**Desktop robotic arm, five axes and a jaw**

**Who needs it**
- Makers of teaching benches and small research rigs will build this arm into their own products.
- Students program it, watch it work and repair it.

**What it must do**
- Carry 0.2 kg at 500 mm from the base's turning axis, in lifts of a few seconds.
- Move each axis at 200 deg/s or more, unloaded.
- Turn the base and the hand through a full turn each.
- Fold back on itself for storage.
- Open the jaw to 60 mm between its tips, and grip there with a steady 8 N.
- Return to a taught point within 6 mm.
- Take commands by radio, show its status on the arm, and light the work at the hand.

**What it must fit**
- Bolts to a flat bench plate with M4 screws; mounting face no larger than 110 × 90 mm.
- Runs from a 12 V, 60 W adapter with a 5.5 × 2.1 mm barrel plug.
- Users add cameras and sensors along the arm with M4 nuts, and their own finger pads with M3 screws, without drilling.

**Limits**
- Mass: 1.2 kg at most, without adapter.
- Dry indoor benches, 10 to 35 °C.
- One switch cuts power to all drives.
- Any drive can be changed with hand tools.

**Business**
- 2,000 a year.
- A middle-priced product: cost matters, but it has to survive a classroom.
- Processes and suppliers are open.

## Design

### What the stretched arm asks of its joints

Gravity is worst with the arm level. I set the shoulder-to-elbow length at 236.8 mm, elbow to wrist at 144.5 mm and wrist to jaw tips at 174.6 mm. The tips then reach 556 mm, and the payload sits at 553 mm, beyond the required 500 mm.

- Payload at the shoulder: 0.2 × 9.81 × 0.553 = 1.08 N m.
- The four servos beyond it: 9.81 × [0.0705 × (0.249 + 0.369) + 0.055 × (0.416 + 0.475)] = 0.91 N m.
- With rails, brackets, lamp and leads, I estimate 2.8 N m in all.

At the elbow, payload (0.62 N m) and servos (0.33 N m) give 0.95 N m, or about 1.2 N m with structure.

A bus servo at each joint combines motor, gears, driver and 12-bit encoder, and needs only three wires. One encoder step at the shoulder moves the tips 556 × 2π/4096 = 0.85 mm.

| Axis | Needed, N m | Rated / stall, N m |
|---|---|---|
| Base | no gravity load | 0.98 / 2.94 |
| Shoulder, two servos | 2.8 | 1.96 / 5.88 |
| Elbow | 1.2 | 0.98 / 2.94 |
| Wrist | 0.41, plus hand brackets | 0.98 / 2.94 |
| Roll | 1.96 N × 21 mm = 0.04, with a load 60 mm wide | 0.98 / 2.94 |
| Jaw | 8 N × 68 mm = 0.54 | 0.65 / 1.96 |

Shoulder and elbow work above their rated torque with the payload at full reach. The brief's short lifts allow this; a long hold does not.

### Choices that shape the arm

| Question | Chosen | Rejected, and why |
|---|---|---|
| Shoulder drive | Two servos back to back | One servo: payload and outer servos alone ask 1.99 N m, twice its rating |
| Upper arm | Two 10 × 20 slot rails, 18 mm apart | One rail: under base stall its end screws pull at least 2,940/(2 × 7) = 210 N each, against 2,940/(2 × 24) = 61 N |
| Forearm | Carbon tube, 15 × 13 mm, 4.8 g, plus under 20 g of clamps | Two short rails: about 49 g, carried by the elbow |
| Turret support | Thrust bearing round the drive | Horn alone: the servo's shaft takes the full 2.8 N m in bending |
| Leads across full turns | Sleeved free loops | Slip rings: endless turning that nobody asked for, at extra cost |

### Holding the turret down

The base servo hangs under a 3 mm upper deck, located by a 1.2 mm pocket. A 51105 thrust bearing lies on the deck, and a turned hub passes through it to tie the servo's horn to the cradle. The bearing takes the weight and the servo supplies the torque.

There is no bearing against uplift. At full reach the turret leans on the front balls, 16.75 mm from the axis, so the servo's shaft pulls down with 2,800/16.75 = 167 N, less about 10 N of weight. A second bearing would remove this pull, but adds height and parts; it must come in unless the servo's maker allows 167 N, and 351 N at stall. A shim chosen in 0.05 mm steps removes the end play to within a step.

### Forks round the servos

Except at base and roll, each joint is a folded fork on servo horns. At elbow, wrist and jaw the second leg sits on an idler disc, so both sides of the servo carry load. These forks are 0.3 mm wider inside than what they straddle, which allows for the scatter of two bends.

Cradle and shoulder yoke take the torque of two servos, so they are 2 mm thick; that sheet bears (2/1.5)² = 1.8 times the bending of 1.5 mm. The single-servo forks are 1.5 mm. The roll bracket carries the overhanging hand on one bend and is 3 mm.

The elbow axis lies 30 mm below the rails' middle. When the forearm folds back, its servo clears the rails by 20 − 12.35 = 7.65 mm.

Clamps hold the tube at both ends. A 2 mm spring pin in each keeps the forearm's length and the two joint axes parallel, even if the clamp slips. Elastic bands over shoulder and elbow help the servos lift. I count none of their help in the torques.

### Making 2,000 sets

Nine folded shapes would need nine moulds or press tools. Laser and press brake need none, and a hole can move between batches. Bends have an inside radius equal to the sheet's thickness, and most holes near bends are drilled after folding.

| Pieces | Material | Process |
|---|---|---|
| Cradle, yokes, forearm and roll brackets, hand cover, jaws | 5052-H32 | Laser, fold, drill or tap where needed, anodise |
| Base plate, middle deck | 5052-H32, 3 and 1.5 mm | Laser, countersink the base plate, anodise |
| Upper deck, display strap | 5052-H32, 3 mm | Laser, mill one recess, countersink the deck, tap the strap, anodise |
| Rails | 6063-T6 | Saw extruded profile, tap, anodise |
| Pillars, hub | 6061-T6 | Turn; tap pillars, drill hub |
| Clamp caps and saddles | 6061-T6 | Mill, drill or tap, anodise |
| Main board | FR4 | Etch, solder |

Servos, horns, idlers, bearing, shim, tube, standoffs, display, antenna, lamp, warning label, stop button, connectors and screws are bought.

### Power and leads

The seven servos could draw 6 × 2.7 + 2.4 = 18.6 A if all stalled, and the adapter gives 5 A. Torque limits in the firmware are to keep the sum below that. I estimate 4.8 A with the payload at full reach, which beside the lamp leaves the board only 60 − 57.6 − 1.5 = 0.9 W, too little, and an overloaded adapter can let the arm drop. The firmware is therefore to share out 4.6 A among the servos' limits, by the gravity load of each pose. This leaves the board 60 − 55.2 − 1.5 = 3.3 W, enough for its 3.3 V × 0.8 A = 2.6 W only if its converters reach 2.64/3.3 = 80 %, which must be worked out. The host sockets' 5 V × 3 A = 15 W is not in this sum, so a host computer needs a supply of its own. The firmware is also to keep the payload within the required 500 mm, where the servos draw about (4.8 − 0.7) × 500/553 + 0.7 = 4.4 A, as the jaw's grip takes 0.7 A at any reach. Only 0.2 A is then left to speed the load up, so such lifts must start gently; whether it is enough is to be tested.

A stop button comes in the box: a latching mushroom button for 5 A at 12 V DC, in a small case with a barrel socket for the adapter and a 1 m lead to the arm. I estimate 25 g for the button, 40 g for its case and 45 g for lead and connectors, 110 g in all. Like the adapter, it isn't drawn in the model.

The base servo, each shoulder servo and the rest of the arm have an outlet each, fused at 3 A. The arm's lead runs between the rails and through the tube. A 160 mm sleeve crosses the base joint and a 135 mm one the roll joint. The board also carries two 40-pin host sockets underneath. The taller ends 2.5 mm above the base plate, so a host computer cannot be stacked there.

### Building and repairing it

1. Stack base plate, board and middle deck on standoffs.
2. Hang the base servo under the upper deck, plug it in and set the deck on its pillars. Stick the warning on the servo's front.
3. Add bearing, hub, measured shim and cradle.
4. Fit the shoulder servos, then the upper arm.
5. Make up the forearm with its leads through the open tube, and hang it in the elbow yoke.
6. Add wrist, roll bracket, hand and moving jaw.
7. Plug in the leads, tie the sleeves and hook on the bands.

All servos are held by M2 and M3 screws. Two of the base servo's screws lie under the bearing, so changing it means taking out the shoulder servos and lifting off the turret and the upper deck. The new servo gets the spare warning from the box.

### Check against the brief

| Target | Verdict |
|---|---|
| 0.2 kg at 500 mm, short lifts | Torque met: 2.8 of 5.88 N m at the shoulder, 1.2 of 2.94 at the elbow; heating to be tested |
| 200 deg/s | Met at base, wrist and roll: 240 deg/s, jaw 636 deg/s, by servo rating. Missed where the stretched arm lifts its own weight: shoulder 240 × (1 − 1.72/5.88) = 170, elbow 240 × (1 − 0.58/2.94) = 193; both need faster servos of equal torque that draw no more current |
| Full turns | Met: ±180° at base and roll |
| Folds for storage | Met: elbow folds to 180°, with the wrist tilted so that the roll servo clears the rails |
| Jaw 60 mm, 8 N | Opening and force met: 72 mm between tips at 60°, more beyond; 0.65/0.068 = 9.6 N. At 60 mm the jaws' faces stand 49° apart, so round objects slip out below a friction of tan 24.5° = 0.46, more than smooth anodised jaws are sure to give: the jaws need rubber pads, and slip on wide objects is to be tested |
| Return within 6 mm | To be tested; gear backlash decides it. At 556 mm, 6 mm is 0.62°: the joints' backlash must be summed first |
| Radio, status, light | Status and light met: display, 1.5 W lamp. Radio open: its module isn't in the model yet and must be chosen |
| Mounting face, M4 | Met: 92 × 80 mm, six notches; the lead loop stands out to about 69 mm beside the axis |
| 12 V, 60 W, barrel plug | Plug met; missed at 553 mm: 58 W estimated for the servos alone, with lamp and board on top; the firmware is to bar that reach with a payload; at 500 mm 4.4 × 12 = 53 W keeps within its limit of 4.6 × 12 = 55.2 W, which leaves lamp and board 4.8 W with nothing drawn from the host sockets, to be tested |
| M4 and M3 additions | Met: 6.2 mm rail slots for M4 slot nuts, 3.2 mm holes in both jaws |
| 1.2 kg | To be weighed with the stop button: 1,021 g specified; about 1,060 g estimated without it, 1,060 + 110 = 1,170 g with it |
| Dry bench, 10 to 35 °C | To be tested; nothing is sealed |
| One switch | Met: it cuts the 12 V feed of all seven servos |
| Drives changed by hand tools | Met: M2 and M3 screws |
| 2,000 a year | Met: 10 × 2,000 = 20,000 folded pieces, 385 a week, suit one press brake; no piece needs its own press tool or mould |
| Middle price | Not costed; suppliers' quotes must be summed before release |
| Survives a classroom | Not shown: gear life above rated torque must be asked of the servo's maker, and knocks tested |

The weak spots stay open:

- No joint has a brake; without power, only gear friction and the bands' light pull hold the arm. The switch is not an emergency stop, for it stands within the arm's reach. The stop button in the adapter's lead is therefore fixed to the bench at least 700 mm from the base's axis, where the tips' 556 mm cannot reach it. It cuts all power, so the arm sinks; and an adapter plugged straight into the arm bypasses it. A label on the base servo's front warns users to keep hands from under the arm and to hold it up before switching off. The firmware's limits of 4.6 A and 500 mm are still to be programmed, and the arm must not ship without them. A power-off brake for the shoulder's 2.8 N m would commonly weigh more than the 1,200 − 1,170 = 30 g that the mass limit leaves. I must ask the buyer whether a brake may exceed that limit, and whether the button's lead may be fixed to the arm against bypassing.
- With both shoulder servos stalled, the pull on the base shaft rises to 5,880/16.75 = 351 N, and I estimate 154 MPa in the cradle's floor, without the peaks at its holes. 5052-H32 may yield at about 160 MPa, so the floor must be thicker. Corners of the middle deck, shoulder yoke, hand cover and fixed jaw are also highly stressed. Their stresses must be worked out, and a stall test must prove them.
- The arm must be bolted down: its weight, about 12 N with payload, rights it with only 12 × 0.036 = 0.43 N m about the plate's front edge.

design.py (build123d, millimetres) builds the pieces and their assembly, and ends with product, the parts list, where each made piece names the folder of its shop programs. Its other words: bodies: what moves as one, the first standing still; joins: how the copies of a body hold; joints: a tree, each at 0 in the pose drawn; holds_by: the pair that keeps a setting, or hand, or load; flexible: thin and springy; springs: their two ends; cables: drawn only; order: each copy with the way it comes from, and how far; show: about six seconds of the product at work; stands: false if it is held, hung or bolted down; mounted: what a wall, door or bench holds; yearly: how many are made in a year; spec: the ratings, loads, sizes and flows of such a product; drives: what moves each axis; tools: tool points with their payload. Part 1 of 3:

FILE: design.py
"""Desktop arm with five axes and a jaw, driven directly by seven bus servos.

Each link is drawn in a frame of its own: the origin on its joint's axis, x along the link, y to the robot's left.
"""

import math
from functools import cache

from build123d import *


# ---- Axes
SHOULDER_Z = 122
UPPER_ARM, ELBOW_DROP = 236.8, 30
FOREARM = 144.5
WRIST_REACH, WRIST_DROP = 53.6, 14.5
JAW_HINGE, TOOL_REACH = 53, 171.7  # from the roll horn; from the wrist's axis
UPPER_ARM_RISE, FOREARM_RISE, HAND_RISE = 135, -30, 0  # degrees above level

# ---- Sheet and holes
T, PLATE = 1.5, 3  # brackets; base plate, upper deck, display strap and roll bracket
STOUT = 2  # cradle and shoulder yoke, which take the torque of two servos: 0.5 thicker than the other brackets
BEND_R = T  # every bend's radius is its sheet's thickness, the least that 5052-H32 bears
BEND = BEND_R + T
M2_HOLE, M25_HOLE, M3_HOLE, M4_HOLE = 2.2, 2.7, 3.2, 4.3
M2_SINK, M25_SINK = 3.8, 5.6
PITCH = {2: 0.4, 2.5: 0.45, 3: 0.5, 4: 0.7, 6.35: 0.7, 8: 0.75, 10: 1}

# ---- Bus servo: z along the shaft toward the horn, x along the case
SERVO_NOSE, SERVO_TAIL, SERVO_W, SERVO_CORNER = 10.1, 35.1, 24.7, 2.6
SERVO_LOW, SERVO_FACE, SERVO_TOP = 14.5, 16, 17.5  # faces round the shaft, at the screws, and on the two raised panels
SERVO_STEP_X, SERVO_SEAMS = 5.8, (9, -3.5)
FRONT_PANEL_END, FRONT_PANEL_W = 34.6, 13.8
BACK_PANEL, BACK_PANEL_W = (17.5, 30.2), 18.4
CASE_HOLE_Y, NEAR_HOLE, FRONT_HOLE, BACK_HOLE, CASE_HOLE_DEPTH = 10.25, 8.3, 29, 32.75, 5
SERVO_BEVEL, PANEL_BEVEL, NOSE_NOTCH = 0.5, 1, (1, 1.5, 2.5)
CASE_SCREWS = (-6.8, 8.8), (BACK_HOLE, CASE_HOLE_Y)  # the case's own, at its nose and tail; mirrored
PORT_X, PORT_Y, PORT_FLOOR, PORT_WELL = 14.3, 4.6, 8, (5.6, 19)  # both plugs lie in a well, so that their wires turn under a yoke's leg
SPLINE_D, SPLINE_ROOT, SPLINE_TEETH, SPLINE_TOP, SHAFT_FOOT = 5.9, 5.4, 25, 17.7, 5  # the standard 25T servo spline
STUB_D, STUB_END = 6, 18.2
HORN_D, HORN_T, HORN_FACE, HORN_NECK_D, HORN_PCD = 19.2, 2.5, 18.7, 9, 14
HORN_ROOM = 10.3  # radius that brackets leave round a horn
HORN_WINDOW, LEG_R = 11.5, 10  # a yoke's leg on a horn
# Each folded fork is wider than what it straddles by the scatter of its two bends. The servo bears on its horn's side; on the other,
# the idler disc slides out to its leg, and the screws spring a flange in
FORK_PLAY = 0.3
CASE_FORK, HORN_FORK = SERVO_FACE + FORK_PLAY / 2, HORN_FACE + FORK_PLAY / 2  # half the inside widths

# ---- Plugs: ways, pitch, length, width
BUS_PLUG, PAIR_PLUG, DISPLAY_PLUG = (3, 2.5, 8.4, 3.6), (2, 2.5, 5.9, 3.6), (4, 2, 8.4, 3)
INLET_PLUG = (4, 2.5, 10.9, 3.6)  # two 3 A contacts for each pole
PLUG_H, PLUG_KEY, SOCKET_H, SOCKET_WALL, SOCKET_FLOOR = 5.5, (1.2, 0.4), 6, 0.7, 2
PLUG_GRIP = 0.01
LEAD_CLIP, CLIP_WALL, CLIP_BRIDGE, CLIP_ROOM = (6, 12), 0.6, 3, (10, 1.2)  # adhesive clip that pinches wires side by side
BASE_SLEEVE, ROLL_SLEEVE = 6.5, 4.5  # diameters of the braided wrap round the leads that cross the base and the roll joint
TIE_W, TIE_T, TIE_HEAD, TIE_SLOT = 2.5, 1, (4.4, 3.4, 4), (3, 2)  # the ties that hold both ends of each

# ---- Base
STANDOFF_X, STANDOFF_Y = 29, 24.5  # the 58 x 49 pattern of single-board computers
STANDOFF_AF, LOWER_STANDOFF, UPPER_STANDOFF, STANDOFF_STUD, STANDOFF_DEPTH = 4, 16, 13, 6, 6
BOARD_T, BOARD_X, BOARD_Y, BOARD_TAB = 1.6, 32.5, 28, (26.5, 35.6)
HEADER_PITCH, HEADER_COLUMNS = 2.54, 20
HEADERS = {"tall": (-STANDOFF_Y, 13.5), "low": (-32.4, 8.5)}  # y and height of the two 40-pin sockets
OUTLET_Y = 24  # the row of sockets and the switch that stand clear of the middle deck
BOARD_SOCKETS = {
    "base bus": (28.5, 5.2, 90), "spare bus": (28.5, 15.8, 90), "left bus": (-7.6, OUTLET_Y, 0), "right bus": (2.7, OUTLET_Y, 0), "arm bus": (13, OUTLET_Y, 0),
    "lamp": (22, OUTLET_Y, 0), "spare": (21.5, 18.3, 0), "display": (-13, -9, 90), "power": (-27.5, 14.5, 90)}
SWITCH_AT, SWITCH, SWITCH_LEVER, SWITCH_TRAVEL = (-19.4, OUTLET_Y), (12.7, 6.9, 8), (4, 3, 4), 4  # the power switch
SWITCH_PINS, SWITCH_HOLE = (-4.7, 0, 4.7), 1.6
DRIVER_AT, SINK_AT, SINK, SINK_BASE, SINK_FINS, FIN_T = (3, 10.5), (3, 8), (22, 9, 7), 1.5, 10, 0.9  # the board's motor driver and its heat sink
DRIVER, DRIVER_SPAN, DRIVER_PINS, DRIVER_PITCH = (8.2, 5.3, 1.6), 7.6, 12, 0.65  # SSOP-24
RADIO_AT, RADIO_SOCKET = (22, -11), (6, -5.5, 3)  # radio module, and its antenna socket from there
PILLAR_D, PILLAR_H, PILLAR_XY, PILLAR_THREAD, PILLAR_DRILL, PILLAR_CHAMFER = 5, 34, 17, 7, 9, 0.3
BASE_REAR, BASE_FRONT, BASE_WAIST, BASE_LOBE = -56, 36, 35, 40
BASE_HOLES = [(-3, 25, 4.5), (5.5, 18, 3.2), (-15, 14, 4.5), (-6, 5.5, 3.2), (-27.5, 17, 3.2), (-19, 7, 2.7)]  # x, y, diameter; mirrored
BASE_NOTCHES, BASE_NOTCH_Y, BASE_NOTCH_W = (-44, -6, 23), 37.5, 4.2
DECK_REAR, DECK_LEDGE, DECK_WAIST = -50, -25.5, 20.5
DISPLAY_AT, DISPLAY_GLASS, DISPLAY_BOARD, DISPLAY_SCREWS = (-41.5, -5), (11.5, 30), (12.5, 36, 1), 39.5  # 0.91 inch OLED module
DISPLAY_PORT = (-4, 7, 9.8, 6.4)  # y, depth, width and height of the socket under it
STRAP = (14, 44.5)
ANTENNA_AT, ANTENNA_H, ANTENNA_D, SMA_D, SMA_AF = (-27.5, 9), 30, (8.8, 6.8), 6.35, 8  # SMA: 1/4-36
JACK_AT, JACK_D, JACK_H, JACK_THREAD = (-41, 22.5), 9.5, 5, 8  # takes a 5.5 x 2.1 barrel plug
KEYHOLE_Y, KEYHOLE_D, KEYHOLE_MOUTH = 14.7, 8, 4  # open cable ways in both edges of the middle deck
LABEL, LABEL_T = (26, 20), 0.2  # the warning on the base servo's front: height and width, thickness
TOP_REAR, TOP_FRONT, TOP_HALF, TOP_CHAMFER = -22.5, 44.5, 22, 10.5
SEAT_ROOM = 0.3  # the base servo's panel and two screw heads lie this far under the bearing's seat
SEAT_SINK = M2_SINK + 2 * SEAT_ROOM  # the ISO 15065 countersink for M2
POCKET_DEPTH, POCKET_R = PLATE - SEAT_ROOM - (SERVO_TOP - SERVO_FACE), 1.5  # locates the base servo
BEARING_BORE, BEARING_D, BEARING_H, BALL_D, BALLS = 25, 42, 11, 6.35, 14  # thrust bearing 51105
BALL_TRACK = (BEARING_BORE + BEARING_D) / 4
SHIM_D, SHIM = 35, 0.2  # DIN 988, in steps of 0.05: as thick as a depth gauge finds the hub to stand over the bearing
HUB_PLAY, HUB_PILOT, HUB_SPIGOT, HUB_BORE, HUB_RECESS, HUB_CHAMFER, PILOT_CHAMFER = 0.06, 0.7, (7.9, 1.3), 3.5, (6.2, 3.5), 0.4, 0.1

BOARD_Z = PLATE + LOWER_STANDOFF
DECK_Z = BOARD_Z + BOARD_T + UPPER_STANDOFF
TOP_Z = DECK_Z + T + PILLAR_H
BASE_SERVO_Z = TOP_Z + POCKET_DEPTH - SERVO_FACE
BEARING_TOP = TOP_Z + PLATE + BEARING_H
CRADLE_Z = BEARING_TOP + SHIM
HUB_H = CRADLE_Z - BASE_SERVO_Z - HORN_FACE

# ---- Turret
TWIN_Y = 18.6  # middle of each shoulder servo
CRADLE_X, CRADLE_DROP, CRADLE_CHAMFER, CRADLE_TAB = 22, 4, 2.5, (27.5, 10.5)
PANEL_SLOT = 7.1  # half the slot that a servo's front panel stands in
CRADLE_PILOT = 8
CRADLE_HOOK = (24.5, 4.2)  # root and length of the hooks' necks in each tab
HOOK_LIFT, HOOK_RELIEF = 30, 1  # the rear hooks are bent up, from just past their roots, so that a band passes over the bearing
CRADLE_TIE = (-18.5, 23)  # between the tie's two slots
CRADLE_AXIS, CRADLE_IN = SHOULDER_Z - CRADLE_Z, TWIN_Y + SERVO_FACE

# ---- Upper arm
RAIL_L, RAIL_W, RAIL_H, RAIL_Y, RAIL_START = 199.5, 10, 20, 14, 25  # 10 x 20 European slot profile
RAIL_SLOT, RAIL_CAVITY, RAIL_LIP, RAIL_FLOOR, RAIL_CORNER = 6.2, 11, 1.5, 6, 2
CORE_Y, CORE_Z, CORE_D, CORE_THREAD = 12, 7, 3.3, 11
RAIL_END = RAIL_START + RAIL_L
YOKE_IN, YOKE_R, YOKE_LOW, YOKE_WAY = TWIN_Y + HORN_FORK, 11, 14, 11.5
SHOULDER_LIP = (14, 32, 44.5, 20.5)  # underside, half width at the root, end, half width at the end
SHOULDER_HOOK = (30.5, 4.5)  # root and length of the hooks' necks, one over each rail
ELBOW_LIP = (13, 14, 209.5)  # underside, half width, end
ELBOW_WEB_LOW, ELBOW_CHAMFER = 12.5, 10
HOOK_PITCH, HOOK_NECK, HOOK_HEAD, HOOK_GAP = 10, 3.4, (8.6, 2.6), 1.4  # T hooks
LIP_HOOK = (220, 4.2)  # root and length of the hooks' necks on the elbow yoke

# ---- Forearm
BRACKET_TOP, BRACKET_NEAR, BRACKET_FAR, BRACKET_FLANGE = 15, 5.5, 50.5, 45.5
BRACKET_HOOK = (27.5, 5.5)
BACK_SLOT, PORT_SLOT = 9.4, 10.3  # flanges clear the servo's back panel and its plugs
CLAMP_X, CLAMP_L, CLAMP_W, CLAMP_SCREW_Y, CLAMP_SPLIT, CLAMP_GAP, CLAMP_RING, CLAMP_LEG = 42.3, 9.5, 28, 11, 4.4, 0.8, 9.8, 6
CLAMP_NOTCH = 1.6  # radius between the saddle's ring and its legs
TUBE_D, TUBE_WALL, TUBE_Z = 15, 1, 2.5
TUBE_L, TUBE_CHAMFER = FOREARM - 2 * CLAMP_X + CLAMP_L, 0.3
PIN_D, PIN_L, PIN_HOLE = 2, 5, 2.1  # a spring pin in each cap enters the tube: it sets the forearm's length and keeps both axes parallel
SADDLE_PLAY, SADDLE_LEAD_IN = 0.1, 0.5  # the saddle is open like a U, and goes on from below
SADDLE_FOOT = -7.5
CLAMP_THREAD = CLAMP_SPLIT - SADDLE_FOOT
BAND_W, BAND_T, BAND_SLIT = 3.1, 1, HOOK_NECK + 0.2  # a strand, and the room between a band's two

# ---- Wrist
ROLL_SERVO_X = WRIST_REACH - HORN_FACE
WRIST_WEB = ROLL_SERVO_X + SERVO_FACE
WRIST_TOP, WRIST_CROWN, WRIST_VEE = 19, (9.5, 28), (15.5, -1.5, 3)
WRIST_WINDOW = [(26, -1.3, 1), (43.3, -1.3, 2.5), (43.3, 10.3, 1.5), (37.6, 10.3, 2.5)]

# ---- Hand
FRAME_SCREW_X, ROLL_FLANGE, ROLL_PILOT = 10, 16.5, 6  # the pilot hole sits on the head of the horn's screw
COVER_Y, COVER_FROM, COVER_TO, COVER_CHAMFER, COVER_HOLE_Z = 15.8, 1.7, 48.3, 4, 11
ROLL_HALF = COVER_Y - BEND
FIXED_Y, FIXED_HEEL, FIXED_LEG_Y, FIXED_BACK_Y = 9, 83, 17, 21.5
JAW_Y, JAW_HEEL, JAW_SHOULDER, JAW_TIP = 3.5, 28.5, 52.5, 68
JAW_HOLES_X, JAW_RING, JAW_OUTER_RING, JAW_NOTCH = 50.8, 7.6, 12.7, (42.7, 15)
JAW_SHUT = 3.3  # degrees until the tips meet
LAMP_Y, LAMP_TAB, LAMP_THREAD, LAMP_STEM, LAMP_HEAD, LAMP_LENS, LAMP_NUT = 19.5, (9, 27.5), 10, 18, (15, 6), (11, 2.5), (14, 3)
LAMP_X = FIXED_HEEL - BEND_R
HAND_TIE_X, HAND_TIE_BAR = 24, 2  # the tie's slot in the fixed jaw's upper leg, and the bar that it leaves at the edge
COUPLER_X, COUPLER_TAIL = 48, 5  # the socket on the lamp's own short lead

UP, DOWN = (Align.CENTER, Align.CENTER, Align.MIN), (Align.CENTER, Align.CENTER, Align.MAX)
SIDES = (1, -1)


# ---------------------------------------------------------------- sketching aids
def shape(*corners, mode=Mode.ADD):
    """Adds a polygon to the open sketch; a corner is (x, y) or (x, y, radius)."""
    with BuildSketch() as polygon:
        Polygon(*[c[:2] for c in corners], align=None)
        for x, y, radius in [c for c in corners if len(c) == 3]:
            fillet(polygon.vertices().sort_by_distance((x, y, 0))[0], radius)
    add(polygon.sketch, mode=mode)


def both(*corners):
    """Corners on the +y side, followed by their mirror images."""
    return [*corners, *[(c[0], -c[1], *c[2:]) for c in reversed(corners)]]


def span(x0, x1, y0, y1, radius=0, mode=Mode.ADD):
    """Adds a rectangle between two x and two y to the open sketch."""
    shape(*[(x, y, radius) if radius else (x, y) for x, y in ((x0, y0), (x1, y0), (x1, y1), (x0, y1))], mode=mode)


def holes(d, *centres):
    with Locations(*centres):
        Circle(d / 2, mode=Mode.SUBTRACT)


def ring(radius, start, count=4, centre=(0, 0)):
    return [(centre[0] + radius * math.cos(a), centre[1] + radius * math.sin(a)) for a in (math.radians(start + 90 * k) for k in range(count))]


def horn_holes(start, centre=(0, 0)):
    """The window and the four screw notches by which a leg sits on a horn."""
    holes(HORN_WINDOW, centre)
    with Locations(centre), PolarLocations(HORN_PCD / 4, 4, start):
        SlotCenterToCenter(HORN_PCD / 2, M3_HOLE, mode=Mode.SUBTRACT)


def hooks(root, neck, way, *centres):
    """Cuts T hooks free that grow from x = root along way (1 or -1), one at each y."""
    head_w, head_l = HOOK_HEAD
    edge = head_w / 2 + HOOK_GAP
    with BuildSketch() as cut:
        span(root, root + way * (neck + head_l + HOOK_GAP), min(centres) - edge, max(centres) + edge, 0.8)
        for y in centres:
            span(root - way, root + way * neck, y - HOOK_NECK / 2, y + HOOK_NECK / 2, mode=Mode.SUBTRACT)
            span(root + way * neck, root + way * (neck + head_l), y - head_w / 2, y + head_w / 2, 0.6, mode=Mode.SUBTRACT)
    add(cut.sketch, mode=Mode.SUBTRACT)


def side(y):
    """The x-z plane at y; it extrudes toward -y."""
    return Plane.XZ.offset(-y)


def across(x):
    """The plane at x, with z as its first axis and y as its second; it extrudes toward -x."""
    return Plane((x, 0, 0), x_dir=(0, 0, 1), z_dir=(-1, 0, 0))


def fold(start, end, first, second, t=T):
    """Adds a bend in sheet of thickness t about the line from start to end, between the two outward normals."""
    line, angle = Vector(end) - Vector(start), Vector(first).get_angle(Vector(second))
    plane = Plane((Vector(start) + Vector(end)) / 2, x_dir=first, z_dir=Vector(first).cross(Vector(second)))
    with BuildSketch(plane) as sector:
        Circle(2 * t)
        Circle(t, mode=Mode.SUBTRACT)
        Polygon((0, 0), (3 * t, 0), Vector(3 * t, 0).rotate(Axis.Z, angle), align=None, mode=Mode.INTERSECT)
    extrude(sector.sketch, amount=line.length / 2, both=True)


def spot(at, out):
    """A place on a face, with z pointing out of it."""
    return Plane(at, z_dir=out).location


def drill(spots, d, depth, sink=None):
    with Locations(*[spot(*s) for s in spots]):
        if sink:
            CounterSinkHole(d / 2, sink / 2, depth, counter_sink_angle=90)
        else:
            Cylinder(d / 2, depth, align=DOWN, mode=Mode.SUBTRACT)


def turned(*corners):
    """Adds a body of revolution about z through corners (radius, z)."""
    with BuildSketch(Plane.XZ) as section:
        shape(*corners)
    revolve(section.sketch, Axis.Z)


def hexagon(across_flats, z0, z1, mode=Mode.ADD):
    with BuildSketch(Plane.XY.offset(z0)) as section:
        RegularPolygon(across_flats / 2, 6, major_radius=False)
    extrude(section.sketch, amount=z1 - z0, mode=mode)


# ---------------------------------------------------------------- screw patterns: (place, way out of the face)
STANDOFFS = [(i * STANDOFF_X, j * STANDOFF_Y) for i in SIDES for j in SIDES]
PILLARS = [(i * PILLAR_XY, j * PILLAR_XY) for i in SIDES for j in SIDES]
CORES = [(j * CORE_Y, k * CORE_Z) for j in SIDES for k in SIDES]
BASE_SINKS = [((x, y, 0), (0, 0, -1)) for x, y in STANDOFFS]
STRAP_TAPS = [((0, j * DISPLAY_SCREWS / 2, PLATE), (0, 0, 1)) for j in SIDES]
TOP_SINKS = [((NEAR_HOLE, j * CASE_HOLE_Y, PLATE), (0, 0, 1)) for j in SIDES]
TOP_HOLES = [((FRONT_HOLE, j * CASE_HOLE_Y, PLATE), (0, 0, 1)) for j in SIDES]
CRADLE_SINKS, CRADLE_HOLES = ([((i * CASE_HOLE_Y, j * (CRADLE_IN + STOUT), CRADLE_AXIS - x), (0, j, 0)) for j in SIDES for i in SIDES] for x in (NEAR_HOLE, FRONT_HOLE))
SHOULDER_HOLES = [((RAIL_START - STOUT, y, z), (-1, 0, 0)) for y, z in CORES]
ELBOW_HOLES = [((T, y, z), (1, 0, 0)) for y, z in CORES]
BRACKET_SINKS = [((x, j * (CASE_FORK + T), CASE_HOLE_Y), (0, j, 0)) for j, far in ((1, FRONT_HOLE), (-1, BACK_HOLE)) for x in (NEAR_HOLE, far)]
BRACKET_HOLES = [((CLAMP_X, j * CLAMP_SCREW_Y, BRACKET_TOP), (0, 0, 1)) for j in SIDES]
CAP_HOLES = [((0, j * CLAMP_SCREW_Y, BRACKET_TOP - T), (0, 0, 1)) for j in SIDES]
CAP_PIN = [((0, 0, BRACKET_TOP - T), (0, 0, 1))]
SADDLE_TAPS = [((0, j * CLAMP_SCREW_Y, CLAMP_SPLIT), (0, 0, 1)) for j in SIDES]
WRIST_SINKS = [((WRIST_WEB + T, j * CASE_HOLE_Y, x - WRIST_DROP), (1, 0, 0)) for j in SIDES for x in (NEAR_HOLE, FRONT_HOLE)]
ROLL_HOLES = [((PLATE, y, z), (1, 0, 0)) for y, z in ring(HORN_PCD / 2, 45)]
ROLL_TAPS = [((FRAME_SCREW_X, j * CASE_HOLE_Y, CASE_FORK), (0, 0, 1)) for j in SIDES]
HAND_SINKS = {j: [((JAW_HINGE - NEAR_HOLE, j * CASE_HOLE_Y, k * (CASE_FORK + T)), (0, 0, k)) for k in SIDES] for j in SIDES}
HAND_HOLES = {j: [((JAW_HINGE - x, j * CASE_HOLE_Y, k * (CASE_FORK + T)), (0, 0, k)) for k, x in ((1, BACK_HOLE), (-1, FRONT_HOLE))] for j in SIDES}
FRAME_HOLES = {j: [((FRAME_SCREW_X, j * CASE_HOLE_Y, CASE_FORK + T), (0, 0, 1))] for j in SIDES}
COVER_HOLES = [((FRAME_SCREW_X, -COVER_Y, k * COVER_HOLE_Z), (0, -1, 0)) for k in SIDES]
FINGER_HOLES = [((JAW_HINGE + JAW_HOLES_X, FIXED_Y, k * JAW_OUTER_RING), (0, -1, 0)) for k in SIDES]
LAMP_HOLE = [((LAMP_X, LAMP_Y, 0), (1, 0, 0))]
CASE_TAPS = [((x, j * CASE_HOLE_Y, k * SERVO_FACE), (0, 0, k)) for k, far in ((1, FRONT_HOLE), (-1, BACK_HOLE)) for x in (NEAR_HOLE, far) for j in SIDES]


def horn_screws(z, start=0):
    return [((x, y, z), (0, 0, math.copysign(1, z))) for x, y in ring(HORN_PCD / 2, start)]


def header_pins(y):
    return [((i - (HEADER_COLUMNS - 1) / 2) * HEADER_PITCH, y + j * HEADER_PITCH / 2) for i in range(HEADER_COLUMNS) for j in SIDES]


def plug_ways(plug):
    return [(k - (plug[0] - 1) / 2) * plug[1] for k in range(plug[0])]


PLUG_NAMES = {BUS_PLUG: "Bus", PAIR_PLUG: "Pair", DISPLAY_PLUG: "Display", INLET_PLUG: "Inlet"}
SOCKET_KINDS = {**dict.fromkeys(BOARD_SOCKETS, BUS_PLUG), "lamp": PAIR_PLUG, "spare": PAIR_PLUG, "display": DISPLAY_PLUG, "power": INLET_PLUG}
SWITCH_HOLES = [(SWITCH_AT[0] + x, SWITCH_AT[1]) for x in SWITCH_PINS]


# ---------------------------------------------------------------- base
@cache
def make_base_plate():
    rear, middle, front = BASE_NOTCHES
    with BuildPart() as plate:
        with BuildSketch():
            shape(*both((26.5, 10.5, 1), (BASE_FRONT, 17.5, 1.5), (BASE_FRONT, 29, 1.5), (front + 2.5, BASE_LOBE, 0.5), (front - 4, BASE_LOBE, 1), (front - 9, BASE_WAIST, 1),
                        (middle + 12, BASE_WAIST, 1), (middle + 7, BASE_LOBE, 1), (middle - 8.5, BASE_LOBE, 1), (middle - 13.5, BASE_WAIST, 1),
                        (rear + 10, BASE_WAIST, 1), (rear + 5, BASE_LOBE, 1), (rear - 2.5, BASE_LOBE, 0.5), (BASE_REAR, 30.5, 1.5), (BASE_REAR, 20, 1),
                        (-48, 20, 1), (-45.5, 17.5, 1), (-38, 17.5, 1)))
            for j in SIDES:
                with Locations(*[(x, j * BASE_LOBE) for x in BASE_NOTCHES]):  # open notches for M4 mounting screws
                    SlotCenterToCenter(2 * (BASE_LOBE - BASE_NOTCH_Y), BASE_NOTCH_W, rotation=90, mode=Mode.SUBTRACT)
                with Locations((-51, j * 20)):
                    SlotCenterToCenter(8, 4.5, rotation=90, mode=Mode.SUBTRACT)
                with Locations((-42, j * 18.5)):
                    SlotCenterToCenter(9, 3, rotation=90, mode=Mode.SUBTRACT)
                for x, y, d in BASE_HOLES:
                    holes(d, (x, j * y))
        extrude(amount=PLATE)
        drill(BASE_SINKS, M25_HOLE, PLATE, M25_SINK)
    return plate.part


@cache
def make_main_board():
    tab_x, tab_y = BOARD_TAB
    with BuildPart() as board:
        with BuildSketch():
            shape((BOARD_X, -BOARD_Y, 3), (BOARD_X, BOARD_Y, 3), (-BOARD_X, BOARD_Y, 3), (-BOARD_X, -BOARD_Y, 3),
                  (-tab_x, -BOARD_Y, 1), (-tab_x, -tab_y, 1), (tab_x, -tab_y, 1), (tab_x, -BOARD_Y, 1))
            holes(M25_HOLE, *STANDOFFS)
            holes(1, *[pin for y, _ in HEADERS.values() for pin in header_pins(y)])
            for name, (x, y, turn) in BOARD_SOCKETS.items():
                holes(0.9, *[(Pos(x, y) * Rot(0, 0, turn) * Pos(way, 0)).position for way in plug_ways(SOCKET_KINDS[name])])
            holes(SWITCH_HOLE, *SWITCH_HOLES)
        extrude(amount=BOARD_T)
    return board.part


@cache
def make_middle_deck():
    ear_x, ear_y = STANDOFF_X + 3, STANDOFF_Y + 3.5
    with BuildPart() as deck:
        with BuildSketch():
            shape(*both((PORT_X - 4, 9.5, 1.5), (PORT_X + 5, 9.5, 1.5), (PORT_X + 5, 3.5, 1), (ear_x, 3.5, 1), (ear_x, ear_y, 2.9), (STANDOFF_X - 3, ear_y, 2.9), (STANDOFF_X - 3, DECK_WAIST, 3),
                        (DECK_LEDGE, DECK_WAIST, 3), (DECK_LEDGE, ear_y, 2.9), (DECK_REAR + 4, ear_y, 1), (DECK_REAR, ear_y - 4, 1)))
            for j in SIDES:
                span(-KEYHOLE_MOUTH / 2, KEYHOLE_MOUTH / 2, j * KEYHOLE_Y, j * ear_y, mode=Mode.SUBTRACT)
                holes(KEYHOLE_D, (0, j * KEYHOLE_Y))
            x, y = DISPLAY_AT
            with Locations(DISPLAY_AT):
                RectangleRounded(DISPLAY_GLASS[0] + 0.6, DISPLAY_GLASS[1] + 0.6, 0.3, mode=Mode.SUBTRACT)
            holes(M2_HOLE, (x, y + DISPLAY_SCREWS / 2), (x, y - DISPLAY_SCREWS / 2))
            holes(M25_HOLE, *STANDOFFS)
            holes(M3_HOLE, *PILLARS)
            holes(10, (0, 0))  # reaches the base servo's stub
            holes(4.5, (ANTENNA_AT[0], -0.5), (ANTENNA_AT[0], -ANTENNA_AT[1]))
            holes(SMA_D + 0.25, ANTENNA_AT)
            holes(JACK_THREAD + 0.2, JACK_AT)
        extrude(amount=T)
    return deck.part


def strap_outline():
    with BuildSketch() as outline:
        length, width = STRAP[1] / 2, STRAP[0] / 2
        shape((width, length - 4, 1), (3, length, 1), (-3, length, 1), (-width, length - 4, 1), (-width, 4 - length, 1), (-3, -length, 1), (3, -length, 1), (width, 4 - length, 1))
        with Locations((0, DISPLAY_PORT[0])):
            RectangleRounded(DISPLAY_PORT[1] + 1, DISPLAY_PORT[2] + 1, 0.4, mode=Mode.SUBTRACT)  # passes the display's socket
    return outline.sketch


STRAP_SEAT = DISPLAY_BOARD[1] + 0.3


@cache
def make_display_strap():
    with BuildPart() as strap:
        extrude(strap_outline(), amount=PLATE)
        with Locations((0, 0, PLATE)):  # the display's board lies between two pads that bear on the deck
            Box(STRAP[0], STRAP_SEAT, DISPLAY_BOARD[2], align=DOWN, mode=Mode.SUBTRACT)
        drill(STRAP_TAPS, 2, PLATE)
    return strap.part


@cache
def make_pillar():
    with BuildPart() as pillar:
        Cylinder(PILLAR_D / 2, PILLAR_H, align=UP)
        chamfer(pillar.edges().filter_by(GeomType.CIRCLE), PILLAR_CHAMFER)
        ends = [((0, 0, PILLAR_H), (0, 0, 1)), ((0, 0, 0), (0, 0, -1))]
        drill(ends, 3, PILLAR_THREAD)
        drill(ends, 3 - PITCH[3], PILLAR_DRILL)
    return pillar.part


def top_outline():
    with BuildSketch() as outline:
        shape(*both((TOP_FRONT, TOP_HALF - TOP_CHAMFER, 1.5), (TOP_FRONT - TOP_CHAMFER, TOP_HALF, 1.5), (TOP_REAR, TOP_HALF, 4)))
        holes(2 * HORN_ROOM, (0, 0))
        span(0, SERVO_TAIL + 1, -PANEL_SLOT, PANEL_SLOT, 1, mode=Mode.SUBTRACT)
        holes(M3_HOLE, *PILLARS)
    return outline.sketch


TOP_POCKET = (SERVO_STEP_X - 0.7, SERVO_TAIL + 0.1, SERVO_W / 2 + 0.1)  # from x, to x, half width


@cache
def make_upper_deck():
    x0, x1, half = TOP_POCKET
    with BuildPart() as deck:
        extrude(top_outline(), amount=PLATE)
        with BuildSketch():
            span(x0, x1, -half, half, POCKET_R)
        extrude(amount=POCKET_DEPTH, mode=Mode.SUBTRACT)
        drill(TOP_SINKS, M2_HOLE, PLATE, SEAT_SINK)
        drill(TOP_HOLES, M2_HOLE, PLATE)
    return deck.part


# ---------------------------------------------------------------- turret
HUB_R, HUB_PILOT_R = (BEARING_BORE - HUB_PLAY) / 2, HORN_D / 2 + 0.05


@cache
def make_hub():  # sits over the horn and centres the bearing's shaft washer
    c, spigot, top, recess = HUB_CHAMFER, HUB_SPIGOT[0] / 2, HUB_H + HUB_SPIGOT[1], HUB_RECESS[0] / 2
    with BuildPart() as hub:
        turned((recess, 0), (HUB_PILOT_R, 0), (HUB_PILOT_R, PILOT_CHAMFER - HUB_PILOT), (HUB_PILOT_R + PILOT_CHAMFER, -HUB_PILOT), (HUB_R - c, -HUB_PILOT), (HUB_R, c - HUB_PILOT),
               (HUB_R, HUB_H - c), (HUB_R - c, HUB_H), (spigot, HUB_H), (spigot, top - c), (spigot - c, top), (HUB_BORE / 2, top),
               (HUB_BORE / 2, HUB_RECESS[1]), (recess, HUB_RECESS[1]))
        drill(horn_screws(HUB_H, 45), M3_HOLE, HUB_H)
    return hub.part


HOOK_CREASE = Vector(HOOK_RELIEF - CRADLE_HOOK[0], 0, 2 * STOUT)
LIFTED = Plane.XY.moved(Pos(HOOK_CREASE) * Rot(0, -HOOK_LIFT, 0) * Pos(0, 0, -2 * STOUT))  # a rear hook's underside, from the end of its bend
LIFTED_NECK = CRADLE_HOOK[1] - HOOK_RELIEF - math.radians(HOOK_LIFT) * 1.4 * STOUT


@cache
def make_cradle():
    edge, crease, top = CRADLE_IN - STOUT, 2 * STOUT, CRADLE_AXIS - CRADLE_DROP
    tab_x, tab_y = CRADLE_TAB
    with BuildPart() as cradle:
        with BuildSketch():
            root = tab_y + tab_x - CRADLE_X
            shape(*both((tab_x, tab_y, 1), (CRADLE_X, root, 1), (CRADLE_X, edge), (-CRADLE_X, edge), (-CRADLE_X, root, 1), (-tab_x, tab_y, 1)))
            holes(CRADLE_PILOT, (0, 0))
            holes(M3_HOLE, *ring(HORN_PCD / 2, 45))
            for i in SIDES:
                hooks(i * CRADLE_HOOK[0], CRADLE_HOOK[1], -i, HOOK_PITCH / 2, -HOOK_PITCH / 2)
            with Locations(*[(HOOK_CREASE.X, j * HOOK_PITCH / 2) for j in SIDES]):  # the rear hooks leave the floor here
                Rectangle(CRADLE_HOOK[1] - HOOK_RELIEF + HOOK_HEAD[1], HOOK_HEAD[0], align=(Align.MIN, Align.CENTER), mode=Mode.SUBTRACT)
            with Locations(CRADLE_TIE), GridLocations(0, BASE_SLEEVE + TIE_SLOT[1], 1, 2):
                RectangleRounded(*TIE_SLOT, 0.3, mode=Mode.SUBTRACT)
        extrude(amount=STOUT)
        for y in (HOOK_PITCH / 2, -HOOK_PITCH / 2):
            fold(*[HOOK_CREASE + Vector(0, y + j * HOOK_NECK / 2) for j in SIDES], (0, 0, -1), -LIFTED.z_dir, STOUT)
            with BuildSketch(LIFTED):
                span(0, LIFTED_NECK, y - HOOK_NECK / 2, y + HOOK_NECK / 2)
                span(LIFTED_NECK, LIFTED_NECK + HOOK_HEAD[1], y - HOOK_HEAD[0] / 2, y + HOOK_HEAD[0] / 2, 0.6)
            extrude(amount=STOUT)
        for i in SIDES:
            for j in SIDES:
                fold((i * PANEL_SLOT, j * edge, crease), (i * CRADLE_X, j * edge, crease), (0, 0, -1), (0, j, 0), STOUT)
                with BuildSketch(side(j * CRADLE_IN)):
                    shape((i * PANEL_SLOT, crease), (i * CRADLE_X, crease), (i * CRADLE_X, top - CRADLE_CHAMFER, 1), (i * (CRADLE_X - CRADLE_CHAMFER), top, 1), (i * PANEL_SLOT, top))
                    holes(2 * HORN_ROOM, (0, CRADLE_AXIS))
                extrude(amount=-j * STOUT)
        drill(CRADLE_SINKS, M2_HOLE, STOUT, M2_SINK)
        drill(CRADLE_HOLES, M2_HOLE, STOUT)
    return cradle.part


# ---------------------------------------------------------------- upper arm
@cache
def make_shoulder_yoke():
    half, back = YOKE_IN - STOUT, RAIL_START - 2 * STOUT
    lip_z, lip_root, lip_end, lip_tip = SHOULDER_LIP
    crease, lip_x = lip_z - STOUT, RAIL_START + STOUT
    with BuildPart() as yoke:
        with BuildSketch(across(RAIL_START)):
            shape(*both((crease, lip_root), (YOKE_R, half), (-YOKE_LOW, half)))
            RectangleRounded(YOKE_WAY, YOKE_WAY, 1.5, rotation=45, mode=Mode.SUBTRACT)
        extrude(amount=STOUT)
        drill(SHOULDER_HOLES, M4_HOLE, STOUT)
        for j in SIDES:
            fold((back, j * half, -YOKE_LOW), (back, j * half, YOKE_R), (1, 0, 0), (0, j, 0), STOUT)
            with BuildSketch(side(j * YOKE_IN)):
                shape((back, YOKE_R), (-YOKE_R, YOKE_R, YOKE_R), (-YOKE_R, -4.5, 3), (-4.5, -YOKE_R, 3), (14.5, -YOKE_R, 1), (17.5, -YOKE_LOW, 1), (back, -YOKE_LOW))
                horn_holes(0)
            extrude(amount=-j * STOUT)
        fold((lip_x, -lip_root, crease), (lip_x, lip_root, crease), (-1, 0, 0), (0, 0, 1), STOUT)
        with BuildSketch(Plane.XY.offset(lip_z)):
            shape(*both((lip_end, lip_tip, 1), (lip_end - lip_root + lip_tip, lip_root, 1), (lip_x, lip_root)))
            for j in SIDES:
                hooks(*SHOULDER_HOOK, 1, j * RAIL_Y)
        extrude(amount=STOUT)
    return yoke.part


def rail_section():
    """Across the rail, the slot facing -y."""
    face, mouth, cavity = -RAIL_W / 2, RAIL_SLOT / 2, RAIL_CAVITY / 2
    with BuildSketch() as section:
        RectangleRounded(RAIL_W, RAIL_H, RAIL_CORNER)
        shape(*both((face + RAIL_FLOOR, 2.4), (face + RAIL_LIP + 1.3, cavity), (face + RAIL_LIP, cavity), (face + RAIL_LIP, mouth), (face + 0.4, mouth), (face, mouth + 0.4)), mode=Mode.SUBTRACT)
        shape((face + RAIL_FLOOR, 0.4), (face + RAIL_FLOOR, -0.4), (face + RAIL_FLOOR + 0.4, 0), mode=Mode.SUBTRACT)  # centre line in the slot's floor
        holes(CORE_D, *[(RAIL_Y - CORE_Y, k * CORE_Z) for k in SIDES])
    return section.sketch


RAIL_TAPS = [((x, RAIL_Y - CORE_Y, k * CORE_Z), (i, 0, 0)) for x, i in ((0, -1), (RAIL_L, 1)) for k in SIDES]


@cache
def make_rail():
    with BuildPart() as rail:
        with BuildSketch(Plane.YZ):
            add(rail_section())
        extrude(amount=RAIL_L)
        drill(RAIL_TAPS, 4, CORE_THREAD)
    return rail.part


@cache
def make_elbow_yoke():  # x from the rails' end
    half, top, axis = HORN_FORK - BEND_R, RAIL_H / 2, UPPER_ARM - RAIL_END
    lip_z, lip_half, lip_end = ELBOW_LIP
    crease, front, back = lip_z - BEND_R, axis + LEG_R, axis - LEG_R
    with BuildPart() as yoke:
        with BuildSketch(across(T)):
            shape(*both((crease, lip_half), (top, lip_half, 0.7), (top, half), (-top, half), (-ELBOW_WEB_LOW, half - 2.5, 1)))
            RectangleRounded(YOKE_WAY, YOKE_WAY, 1.5, rotation=45, mode=Mode.SUBTRACT)
        extrude(amount=T)
        drill(ELBOW_HOLES, M4_HOLE, T)
        for j in SIDES:
            fold((BEND, j * half, -top), (BEND, j * half, top), (-1, 0, 0), (0, j, 0))
            with BuildSketch(side(j * HORN_FORK)):
                shape((BEND, top), (BEND, -top - 2), (back, -top - 4), (back, -ELBOW_DROP), (front, -ELBOW_DROP), (front, top - ELBOW_CHAMFER, 2), (front - ELBOW_CHAMFER, top, 2))
                with Locations((axis, -ELBOW_DROP)):
                    Circle(LEG_R)
                horn_holes(0, (axis, -ELBOW_DROP))
            extrude(amount=-j * T)
        fold((-BEND_R, -lip_half, crease), (-BEND_R, lip_half, crease), (1, 0, 0), (0, 0, 1))
        with BuildSketch(Plane.XY.offset(lip_z)):
            shape(*both((-BEND_R, lip_half), (lip_end - RAIL_END, lip_half, 2)))
            hooks(LIP_HOOK[0] - RAIL_END, LIP_HOOK[1], -1, HOOK_PITCH / 2, -HOOK_PITCH / 2)
        extrude(amount=T)
    return yoke.part


# ---------------------------------------------------------------- forearm
@cache
def make_forearm_bracket():  # the servo's horn is on the +y side
    half, crease = CASE_FORK - BEND_R, BRACKET_TOP - BEND
    with BuildPart() as bracket:
        with BuildSketch(Plane.XY.offset(BRACKET_TOP - T)):
            shape(*both((BRACKET_FAR, half - 3, 1), (BRACKET_FAR - 3, half, 1), (BRACKET_NEAR, half), (BRACKET_NEAR, half - 2, 0.8), (BRACKET_NEAR + 2.5, half - 4.5, 1)))
            hooks(*BRACKET_HOOK, 1, HOOK_PITCH / 2, -HOOK_PITCH / 2)
        extrude(amount=T)
        for j in SIDES:
            fold((BRACKET_NEAR, j * half, crease), (BRACKET_FLANGE, j * half, crease), (0, 0, 1), (0, j, 0))
            with BuildSketch(side(j * CASE_FORK)):
                shape((BRACKET_NEAR, crease), (BRACKET_NEAR, PANEL_SLOT), (BRACKET_FLANGE - 6.5, PANEL_SLOT, 1), (BRACKET_FLANGE, crease))
                holes(2 * HORN_ROOM, (0, 0))
                if j < 0:
                    span(PORT_X - 2.8, BACK_PANEL[1] + 0.3, 0, BACK_SLOT, 0.5, mode=Mode.SUBTRACT)
                    span(PORT_X - 2.8, PORT_X + 3, 0, PORT_SLOT, 0.5, mode=Mode.SUBTRACT)
            extrude(amount=-j * T)
        drill(BRACKET_SINKS, M2_HOLE, T, M2_SINK)
        drill(BRACKET_HOLES, M3_HOLE, T)
    return bracket.part


def cap_section():
    with BuildSketch() as section:
        span(-CLAMP_W / 2, CLAMP_W / 2, CLAMP_SPLIT + CLAMP_GAP, BRACKET_TOP - T)
        holes(TUBE_D, (0, TUBE_Z))
    return section.sketch


def saddle_section(notched=True):
    leg, r, centre = CLAMP_W / 2 - CLAMP_LEG, (TUBE_D + SADDLE_PLAY) / 2, TUBE_Z + SADDLE_PLAY / 2
    with BuildSketch() as section:
        span(-CLAMP_W / 2, CLAMP_W / 2, SADDLE_FOOT, CLAMP_SPLIT)
        if notched:
            with BuildSketch() as notches:
                span(-leg, leg, SADDLE_FOOT - CLAMP_LEG, TUBE_Z)
                holes(2 * CLAMP_RING, (0, TUBE_Z))
                fillet(notches.vertices().group_by(Axis.Y)[-1], CLAMP_NOTCH)
            add(notches.sketch, mode=Mode.SUBTRACT)
        holes(2 * r, (0, centre))
        shape((r, centre), (r, CLAMP_SPLIT - 2 * SADDLE_LEAD_IN), (r + SADDLE_LEAD_IN, CLAMP_SPLIT),
              (-r - SADDLE_LEAD_IN, CLAMP_SPLIT), (-r, CLAMP_SPLIT - 2 * SADDLE_LEAD_IN), (-r, centre), mode=Mode.SUBTRACT)
    return section.sketch


@cache
def make_clamp_cap():
    with BuildPart() as cap:
        with BuildSketch(Plane.YZ):
            add(cap_section())
        extrude(amount=CLAMP_L / 2, both=True)
        drill(CAP_HOLES, M3_HOLE, BRACKET_TOP)
        drill(CAP_PIN, PIN_D, PIN_L)
    return cap.part


@cache
def make_clamp_saddle():
    with BuildPart() as saddle:
        with BuildSketch(Plane.YZ):
            add(saddle_section())
        extrude(amount=CLAMP_L / 2, both=True)
        drill(SADDLE_TAPS, 3, CLAMP_THREAD)
    return saddle.part


# ---------------------------------------------------------------- wrist and hand
@cache
def make_wrist_yoke():
    half, back = HORN_FORK - BEND_R, WRIST_WEB - BEND_R
    with BuildPart() as yoke:
        with BuildSketch(across(WRIST_WEB + T)):
            shape(*both((WRIST_CROWN[1], WRIST_CROWN[0], 7), (WRIST_TOP, half), (-LEG_R, half)))
            span(-WRIST_DROP, SERVO_TAIL - WRIST_DROP + 1, -PANEL_SLOT, PANEL_SLOT, 1.5, mode=Mode.SUBTRACT)
            holes(2 * HORN_ROOM, (-WRIST_DROP, 0))
        extrude(amount=T)
        for j in SIDES:
            fold((back, j * half, -LEG_R), (back, j * half, WRIST_TOP), (1, 0, 0), (0, j, 0))
            with BuildSketch(side(j * HORN_FORK)):
                x, z, _ = WRIST_VEE
                tangent = LEG_R * math.sqrt(0.5)
                shape((0, -LEG_R), (back, -LEG_R), (back, WRIST_TOP), (x + WRIST_TOP - z, WRIST_TOP, 3), WRIST_VEE, (tangent, tangent))
                Circle(LEG_R)
                shape(*WRIST_WINDOW, mode=Mode.SUBTRACT)
                horn_holes(45)
            extrude(amount=-j * T)
        drill(WRIST_SINKS, M2_HOLE, T, M2_SINK)
    return yoke.part


@cache
def make_roll_bracket():
    bend = 2 * PLATE
    crease = CASE_FORK - bend
    with BuildPart() as bracket:
        with BuildSketch(across(PLATE)):
            shape(*both((crease, ROLL_HALF), (0, ROLL_HALF, 4), (-LEG_R, 7, 3)))
            holes(ROLL_PILOT, (0, 0))
        extrude(amount=PLATE)
        drill(ROLL_HOLES, M3_HOLE, PLATE)
        fold((bend, -ROLL_HALF, crease), (bend, ROLL_HALF, crease), (-1, 0, 0), (0, 0, 1), PLATE)
        with BuildSketch(Plane.XY.offset(CASE_FORK - PLATE)):
            shape(*both((ROLL_FLANGE, ROLL_HALF, 1.5), (bend, ROLL_HALF)))
        extrude(amount=PLATE)
        drill(ROLL_TAPS, 3, PLATE)
    return bracket.part

def clear_servo(j, k):
    """Cuts a flange of the hand, on side j and face k of the jaw's servo, clear of its horn, back panel and plugs."""
    holes(2 * HORN_ROOM, (JAW_HINGE, 0))
    if k > 0:
        span(JAW_HINGE - BACK_PANEL[1] - 0.3, JAW_HINGE - PORT_X + 2.8, 0, j * BACK_SLOT, 0.5, mode=Mode.SUBTRACT)


@cache
def make_hand_cover():
    half, crease, start = CASE_FORK - BEND_R, BEND - COVER_Y, COVER_FROM + COVER_CHAMFER
    with BuildPart() as cover:
        with BuildSketch(side(T - COVER_Y)):
            shape(*both((COVER_TO, half), (start - 1, half), (COVER_FROM, half - COVER_CHAMFER + 1, 1)))
        extrude(amount=T)
        drill(COVER_HOLES, M3_HOLE, T)
        for k in SIDES:
            fold((start, crease, k * half), (COVER_TO, crease, k * half), (0, -1, 0), (0, 0, k))
            with BuildSketch(Plane.XY.offset(k * CASE_FORK)):
                shape((start, crease), (COVER_TO, crease), (COVER_TO, -PANEL_SLOT), (start, -PANEL_SLOT, 1))
                clear_servo(-1, k)
            extrude(amount=k * T)
        drill(HAND_SINKS[-1], M2_HOLE, T, M2_SINK)
        drill(HAND_HOLES[-1], M2_HOLE, T)
        drill(FRAME_HOLES[-1], M3_HOLE, T)
    return cover.part


@cache
def make_fixed_jaw():
    half, crease = CASE_FORK - BEND_R, FIXED_Y + BEND
    shoulder, tip, centre = JAW_HINGE + JAW_SHOULDER + 1, JAW_HINGE + JAW_TIP, JAW_HINGE + JAW_HOLES_X
    tab_z, tab_y = LAMP_TAB
    with BuildPart() as jaw:
        with BuildSketch(side(FIXED_Y + T)):
            shape(*both((tip, 2.8, 3), (shoulder, half), (FIXED_HEEL, half)))
            span(FIXED_HEEL + 4, JAW_HINGE + JAW_NOTCH[0] + 0.5, -JAW_NOTCH[1] / 2, JAW_NOTCH[1] / 2, 1.5, mode=Mode.SUBTRACT)
            shape((centre - 1.5, 10.5, 1), (centre - 1.5, -10.5, 1), (centre + 9, 0, 1.5), mode=Mode.SUBTRACT)
            holes(M3_HOLE, (centre + JAW_OUTER_RING, 0))
            holes(2.5, *[(JAW_HINGE + JAW_NOTCH[0] - 3.5, k * CASE_HOLE_Y) for k in SIDES])
        extrude(amount=T)
        fold((FIXED_HEEL, crease, -tab_z), (FIXED_HEEL, crease, tab_z), (0, -1, 0), (-1, 0, 0))
        with BuildSketch(across(LAMP_X)):  # the lamp's tab
            shape((tab_z, crease), (tab_z, tab_y, 5), (-tab_z, tab_y, 5), (-tab_z, crease))
        extrude(amount=T)
        for k, end in ((1, COVER_FROM + COVER_CHAMFER), (-1, JAW_HINGE - SERVO_TAIL)):
            fold((FIXED_HEEL, crease, k * half), (shoulder, crease, k * half), (0, -1, 0), (0, 0, k))
            with BuildSketch(Plane.XY.offset(k * CASE_FORK)):
                shape((FIXED_HEEL, crease), (shoulder, crease), (shoulder - 9, FIXED_BACK_Y, 2), (JAW_HINGE + 14, FIXED_BACK_Y, 2), (JAW_HINGE + 9.5, FIXED_LEG_Y, 2),
                      (end, FIXED_LEG_Y, 3), (end, PANEL_SLOT, 1), (JAW_HINGE, PANEL_SLOT), (JAW_HINGE, HORN_ROOM), (FIXED_HEEL - 4, HORN_ROOM, 1), (FIXED_HEEL - 4, crease, 0.5))
                clear_servo(1, k)
                if k > 0:
                    with Locations((HAND_TIE_X, FIXED_LEG_Y - HAND_TIE_BAR - TIE_SLOT[1] / 2)):
                        RectangleRounded(*TIE_SLOT, 0.3, mode=Mode.SUBTRACT)
            extrude(amount=k * T)
        drill(HAND_SINKS[1], M2_HOLE, T, M2_SINK)
        drill(HAND_HOLES[1], M2_HOLE, T)
        drill(FRAME_HOLES[1], M3_HOLE, T)
        drill(FINGER_HOLES, M3_HOLE, T)
        drill(LAMP_HOLE, LAMP_THREAD + 0.2, T)
    return jaw.part


@cache
def make_moving_jaw():
    half, crease = HORN_FORK - BEND_R, JAW_Y - BEND_R
    notch_x, notch_w = JAW_NOTCH
    with BuildPart() as jaw:
        with BuildSketch(side(JAW_Y + T)):
            shape(*both((JAW_TIP, 2.8, 3), (JAW_SHOULDER + 1, half), (JAW_HEEL, half), (JAW_HEEL, 16, 0.5), (JAW_HEEL - 3, 13, 0.5), (JAW_HEEL - 3, notch_w / 2, 0.5), (notch_x, notch_w / 2, 1.5)))
            holes(10, (JAW_HOLES_X, 0))
            holes(3.6, *ring(JAW_RING, -90, 3, (JAW_HOLES_X, 0)))
            with Locations((JAW_HOLES_X, 0)), PolarLocations(JAW_RING / 2, 3, -90, 270):
                Rectangle(JAW_RING, 1.6, mode=Mode.SUBTRACT)
            holes(M3_HOLE, *ring(JAW_OUTER_RING, -90, 3, (JAW_HOLES_X, 0)), *[(JAW_HEEL + 3.2, k * JAW_OUTER_RING) for k in SIDES])
            holes(2.5, *[(x, k * CASE_HOLE_Y) for k in SIDES for x in (JAW_HEEL - 2.7, notch_x - 3.5)])
        extrude(amount=T)
        for k in SIDES:
            fold((JAW_HEEL, crease, k * half), (JAW_SHOULDER + 1, crease, k * half), (0, 1, 0), (0, 0, k))
            with BuildSketch(Plane.XY.offset(k * HORN_FORK)):
                shape((0, -LEG_R), (13, -LEG_R, 2), (15.5, -12.5, 2), (JAW_SHOULDER - 15, -12.5, 2), (JAW_SHOULDER + 1, crease), (JAW_HEEL - 4.5, crease, 0.5), (JAW_HEEL - 4.5, 4, 1), (JAW_HEEL - 10.5, LEG_R, 2), (0, LEG_R))
                Circle(LEG_R)
                shape((16, -1.2, 1.2), (44, -1.2, 1.2), (35, -9.5, 2), (24, -9.5, 2), mode=Mode.SUBTRACT)
                horn_holes(45)
            extrude(amount=k * T)
    return jaw.part


# ---------------------------------------------------------------- bought: servo
def spline(play=0):
    with BuildSketch() as teeth:
        Polygon(*[((d / 2 + play) * math.cos(a), (d / 2 + play) * math.sin(a))
                  for k, d in enumerate((SPLINE_D, SPLINE_ROOT) * SPLINE_TEETH) for a in [math.pi * k / SPLINE_TEETH]], align=None)
    return teeth.sketch


def plug_section(plug, play=0):
    """A plug's outline with the rib that keys it."""
    with BuildSketch() as section:
        Rectangle(plug[2] + 2 * play, plug[3] + 2 * play)
        with Locations((0, plug[3] / 2)):
            Rectangle(PLUG_KEY[0] + 2 * play, 2 * (PLUG_KEY[1] + play))
    return section.sketch


PORTS = [Plane((PORT_X, j * PORT_Y, -PORT_FLOOR), x_dir=(0, 1, 0), z_dir=(0, 0, -1)) for j in SIDES]


@cache
def make_servo_case():
    half = SERVO_W / 2
    with BuildPart() as case:
        with BuildSketch() as outline:
            shape(*both((SERVO_TAIL, half, 2), (SERVO_CORNER - SERVO_NOSE, half, 1.5), (-SERVO_NOSE, half - SERVO_CORNER, 1.5)))
        extrude(amount=SERVO_FACE, both=True)
        chamfer(case.edges().group_by(Axis.Z)[0] + case.edges().group_by(Axis.Z)[-1], SERVO_BEVEL)  # leads it into its bracket
        for k in SIDES:
            with BuildSketch(Plane.XY.offset(k * SERVO_LOW)):
                span(-SERVO_NOSE, SERVO_STEP_X, -half, half)
                Circle(HORN_ROOM)
            extrude(amount=k * (SERVO_FACE - SERVO_LOW), mode=Mode.SUBTRACT)
        with Locations((-SERVO_NOSE, 0, -SERVO_LOW)):
            Box(*NOSE_NOTCH, align=(Align.MIN, Align.CENTER, Align.MIN), mode=Mode.SUBTRACT)
        with BuildSketch(Plane.XY.offset(SERVO_FACE)):
            span(0, FRONT_PANEL_END, -FRONT_PANEL_W / 2, FRONT_PANEL_W / 2)
            holes(2 * HORN_ROOM, (0, 0))
        extrude(amount=SERVO_TOP - SERVO_FACE)
        chamfer(case.edges().group_by(Axis.Z)[-1].sort_by(Axis.X)[-1], PANEL_BEVEL)
        with BuildSketch(Plane.XY.offset(-SERVO_TOP)):
            span(*BACK_PANEL, -BACK_PANEL_W / 2, BACK_PANEL_W / 2, PANEL_BEVEL + 0.2)
        extrude(amount=SERVO_TOP - SERVO_FACE)
        chamfer(case.edges().group_by(Axis.Z)[0], PANEL_BEVEL)
        for z, x0, x1 in ((SERVO_TOP, 14, 30.5), (-SERVO_TOP, 22, 28)):  # label recesses
            with BuildSketch(Plane.XY.offset(z)):
                span(x0, x1, -5.6, 5.6, 0.6)
            extrude(amount=0.25, both=True, mode=Mode.SUBTRACT)
        for z in SERVO_SEAMS:  # between the case's three parts
            with BuildSketch(Plane.XY.offset(z)):
                add(outline.sketch)
                offset(outline.sketch, -0.2, mode=Mode.SUBTRACT)
            extrude(amount=0.15, both=True, mode=Mode.SUBTRACT)
        turned((0, -SERVO_LOW), (STUB_D / 2, -SERVO_LOW), (STUB_D / 2, 0.3 - STUB_END), (STUB_D / 2 - 0.3, -STUB_END), (1.25, -STUB_END), (1.25, -SERVO_FACE), (0, -SERVO_FACE))
        drill([((0, 0, SERVO_LOW), (0, 0, 1))], SPLINE_D + 0.1, SERVO_LOW - SHAFT_FOOT)
        for (x, y), z in zip(CASE_SCREWS, (SERVO_LOW, SERVO_FACE)):  # their heads lie in recesses
            with Locations((x, y, z - 0.8), (x, -y, z - 0.8)):
                Cylinder(1.4, 0.8, align=UP, mode=Mode.SUBTRACT)
                Cylinder(1.2, 0.6, align=UP)
        drill(CASE_TAPS, 2, CASE_HOLE_DEPTH)
        with Locations((PORT_X, 0, -PORT_FLOOR - PLUG_H)):
            Box(*PORT_WELL, PLUG_H, align=DOWN, mode=Mode.SUBTRACT)
        with BuildSketch(*PORTS):
            add(plug_section(BUS_PLUG, -PLUG_GRIP))
        extrude(amount=PLUG_H, mode=Mode.SUBTRACT)
    return case.part


@cache
def make_servo_output():
    with BuildPart() as output:
        with Locations((0, 0, SHAFT_FOOT)):
            Cylinder(SPLINE_D / 2, SERVO_LOW - SHAFT_FOOT, align=UP)
        with BuildSketch(Plane.XY.offset(SERVO_LOW)):
            add(spline())
        extrude(amount=SPLINE_TOP - SERVO_LOW)
        drill([((0, 0, SPLINE_TOP), (0, 0, 1))], 3, 7)
    return output.part


def disc(bore):
    """Adds what horn and idler share: a tapped disc on a neck."""
    r, low, neck = HORN_D / 2, HORN_FACE - HORN_T, SERVO_LOW + 0.2
    turned((bore / 2, neck), (HORN_NECK_D / 2, neck), (HORN_NECK_D / 2, low), (r - 0.3, low), (r, low + 0.3), (r, HORN_FACE - 0.3), (r - 0.3, HORN_FACE), (bore / 2, HORN_FACE))
    drill(horn_screws(HORN_FACE), 3, HORN_T)


@cache
def make_horn():
    with BuildPart() as horn:
        disc(M3_HOLE)
        with BuildSketch(Plane.XY.offset(SERVO_LOW)):
            add(spline(0.01))
        extrude(amount=SPLINE_TOP - SERVO_LOW, mode=Mode.SUBTRACT)
    return horn.part


@cache
def make_idler():
    with BuildPart() as idler:
        disc(STUB_D + 0.06)
    return idler.part


# ---------------------------------------------------------------- bought: bearing, standoffs, screws
def bearing_washer(bore, outside):
    with BuildPart() as washer:
        Cylinder(outside / 2, (BEARING_H - 0.55 * BALL_D) / 2, align=UP)
        Cylinder(bore / 2, BEARING_H, mode=Mode.SUBTRACT)
        fillet(washer.edges().filter_by(GeomType.CIRCLE).group_by(Axis.Z)[0], 0.6)
        with Locations((0, 0, BEARING_H / 2 + 0.02 * BALL_D - 0.02)):
            Torus(BALL_TRACK, 0.52 * BALL_D, mode=Mode.SUBTRACT)
    return washer.part


@cache
def make_housing_washer():
    return bearing_washer(BEARING_BORE + 1, BEARING_D)


@cache
def make_shaft_washer():  # its back on z = 0
    return bearing_washer(BEARING_BORE, BEARING_D - 0.2)
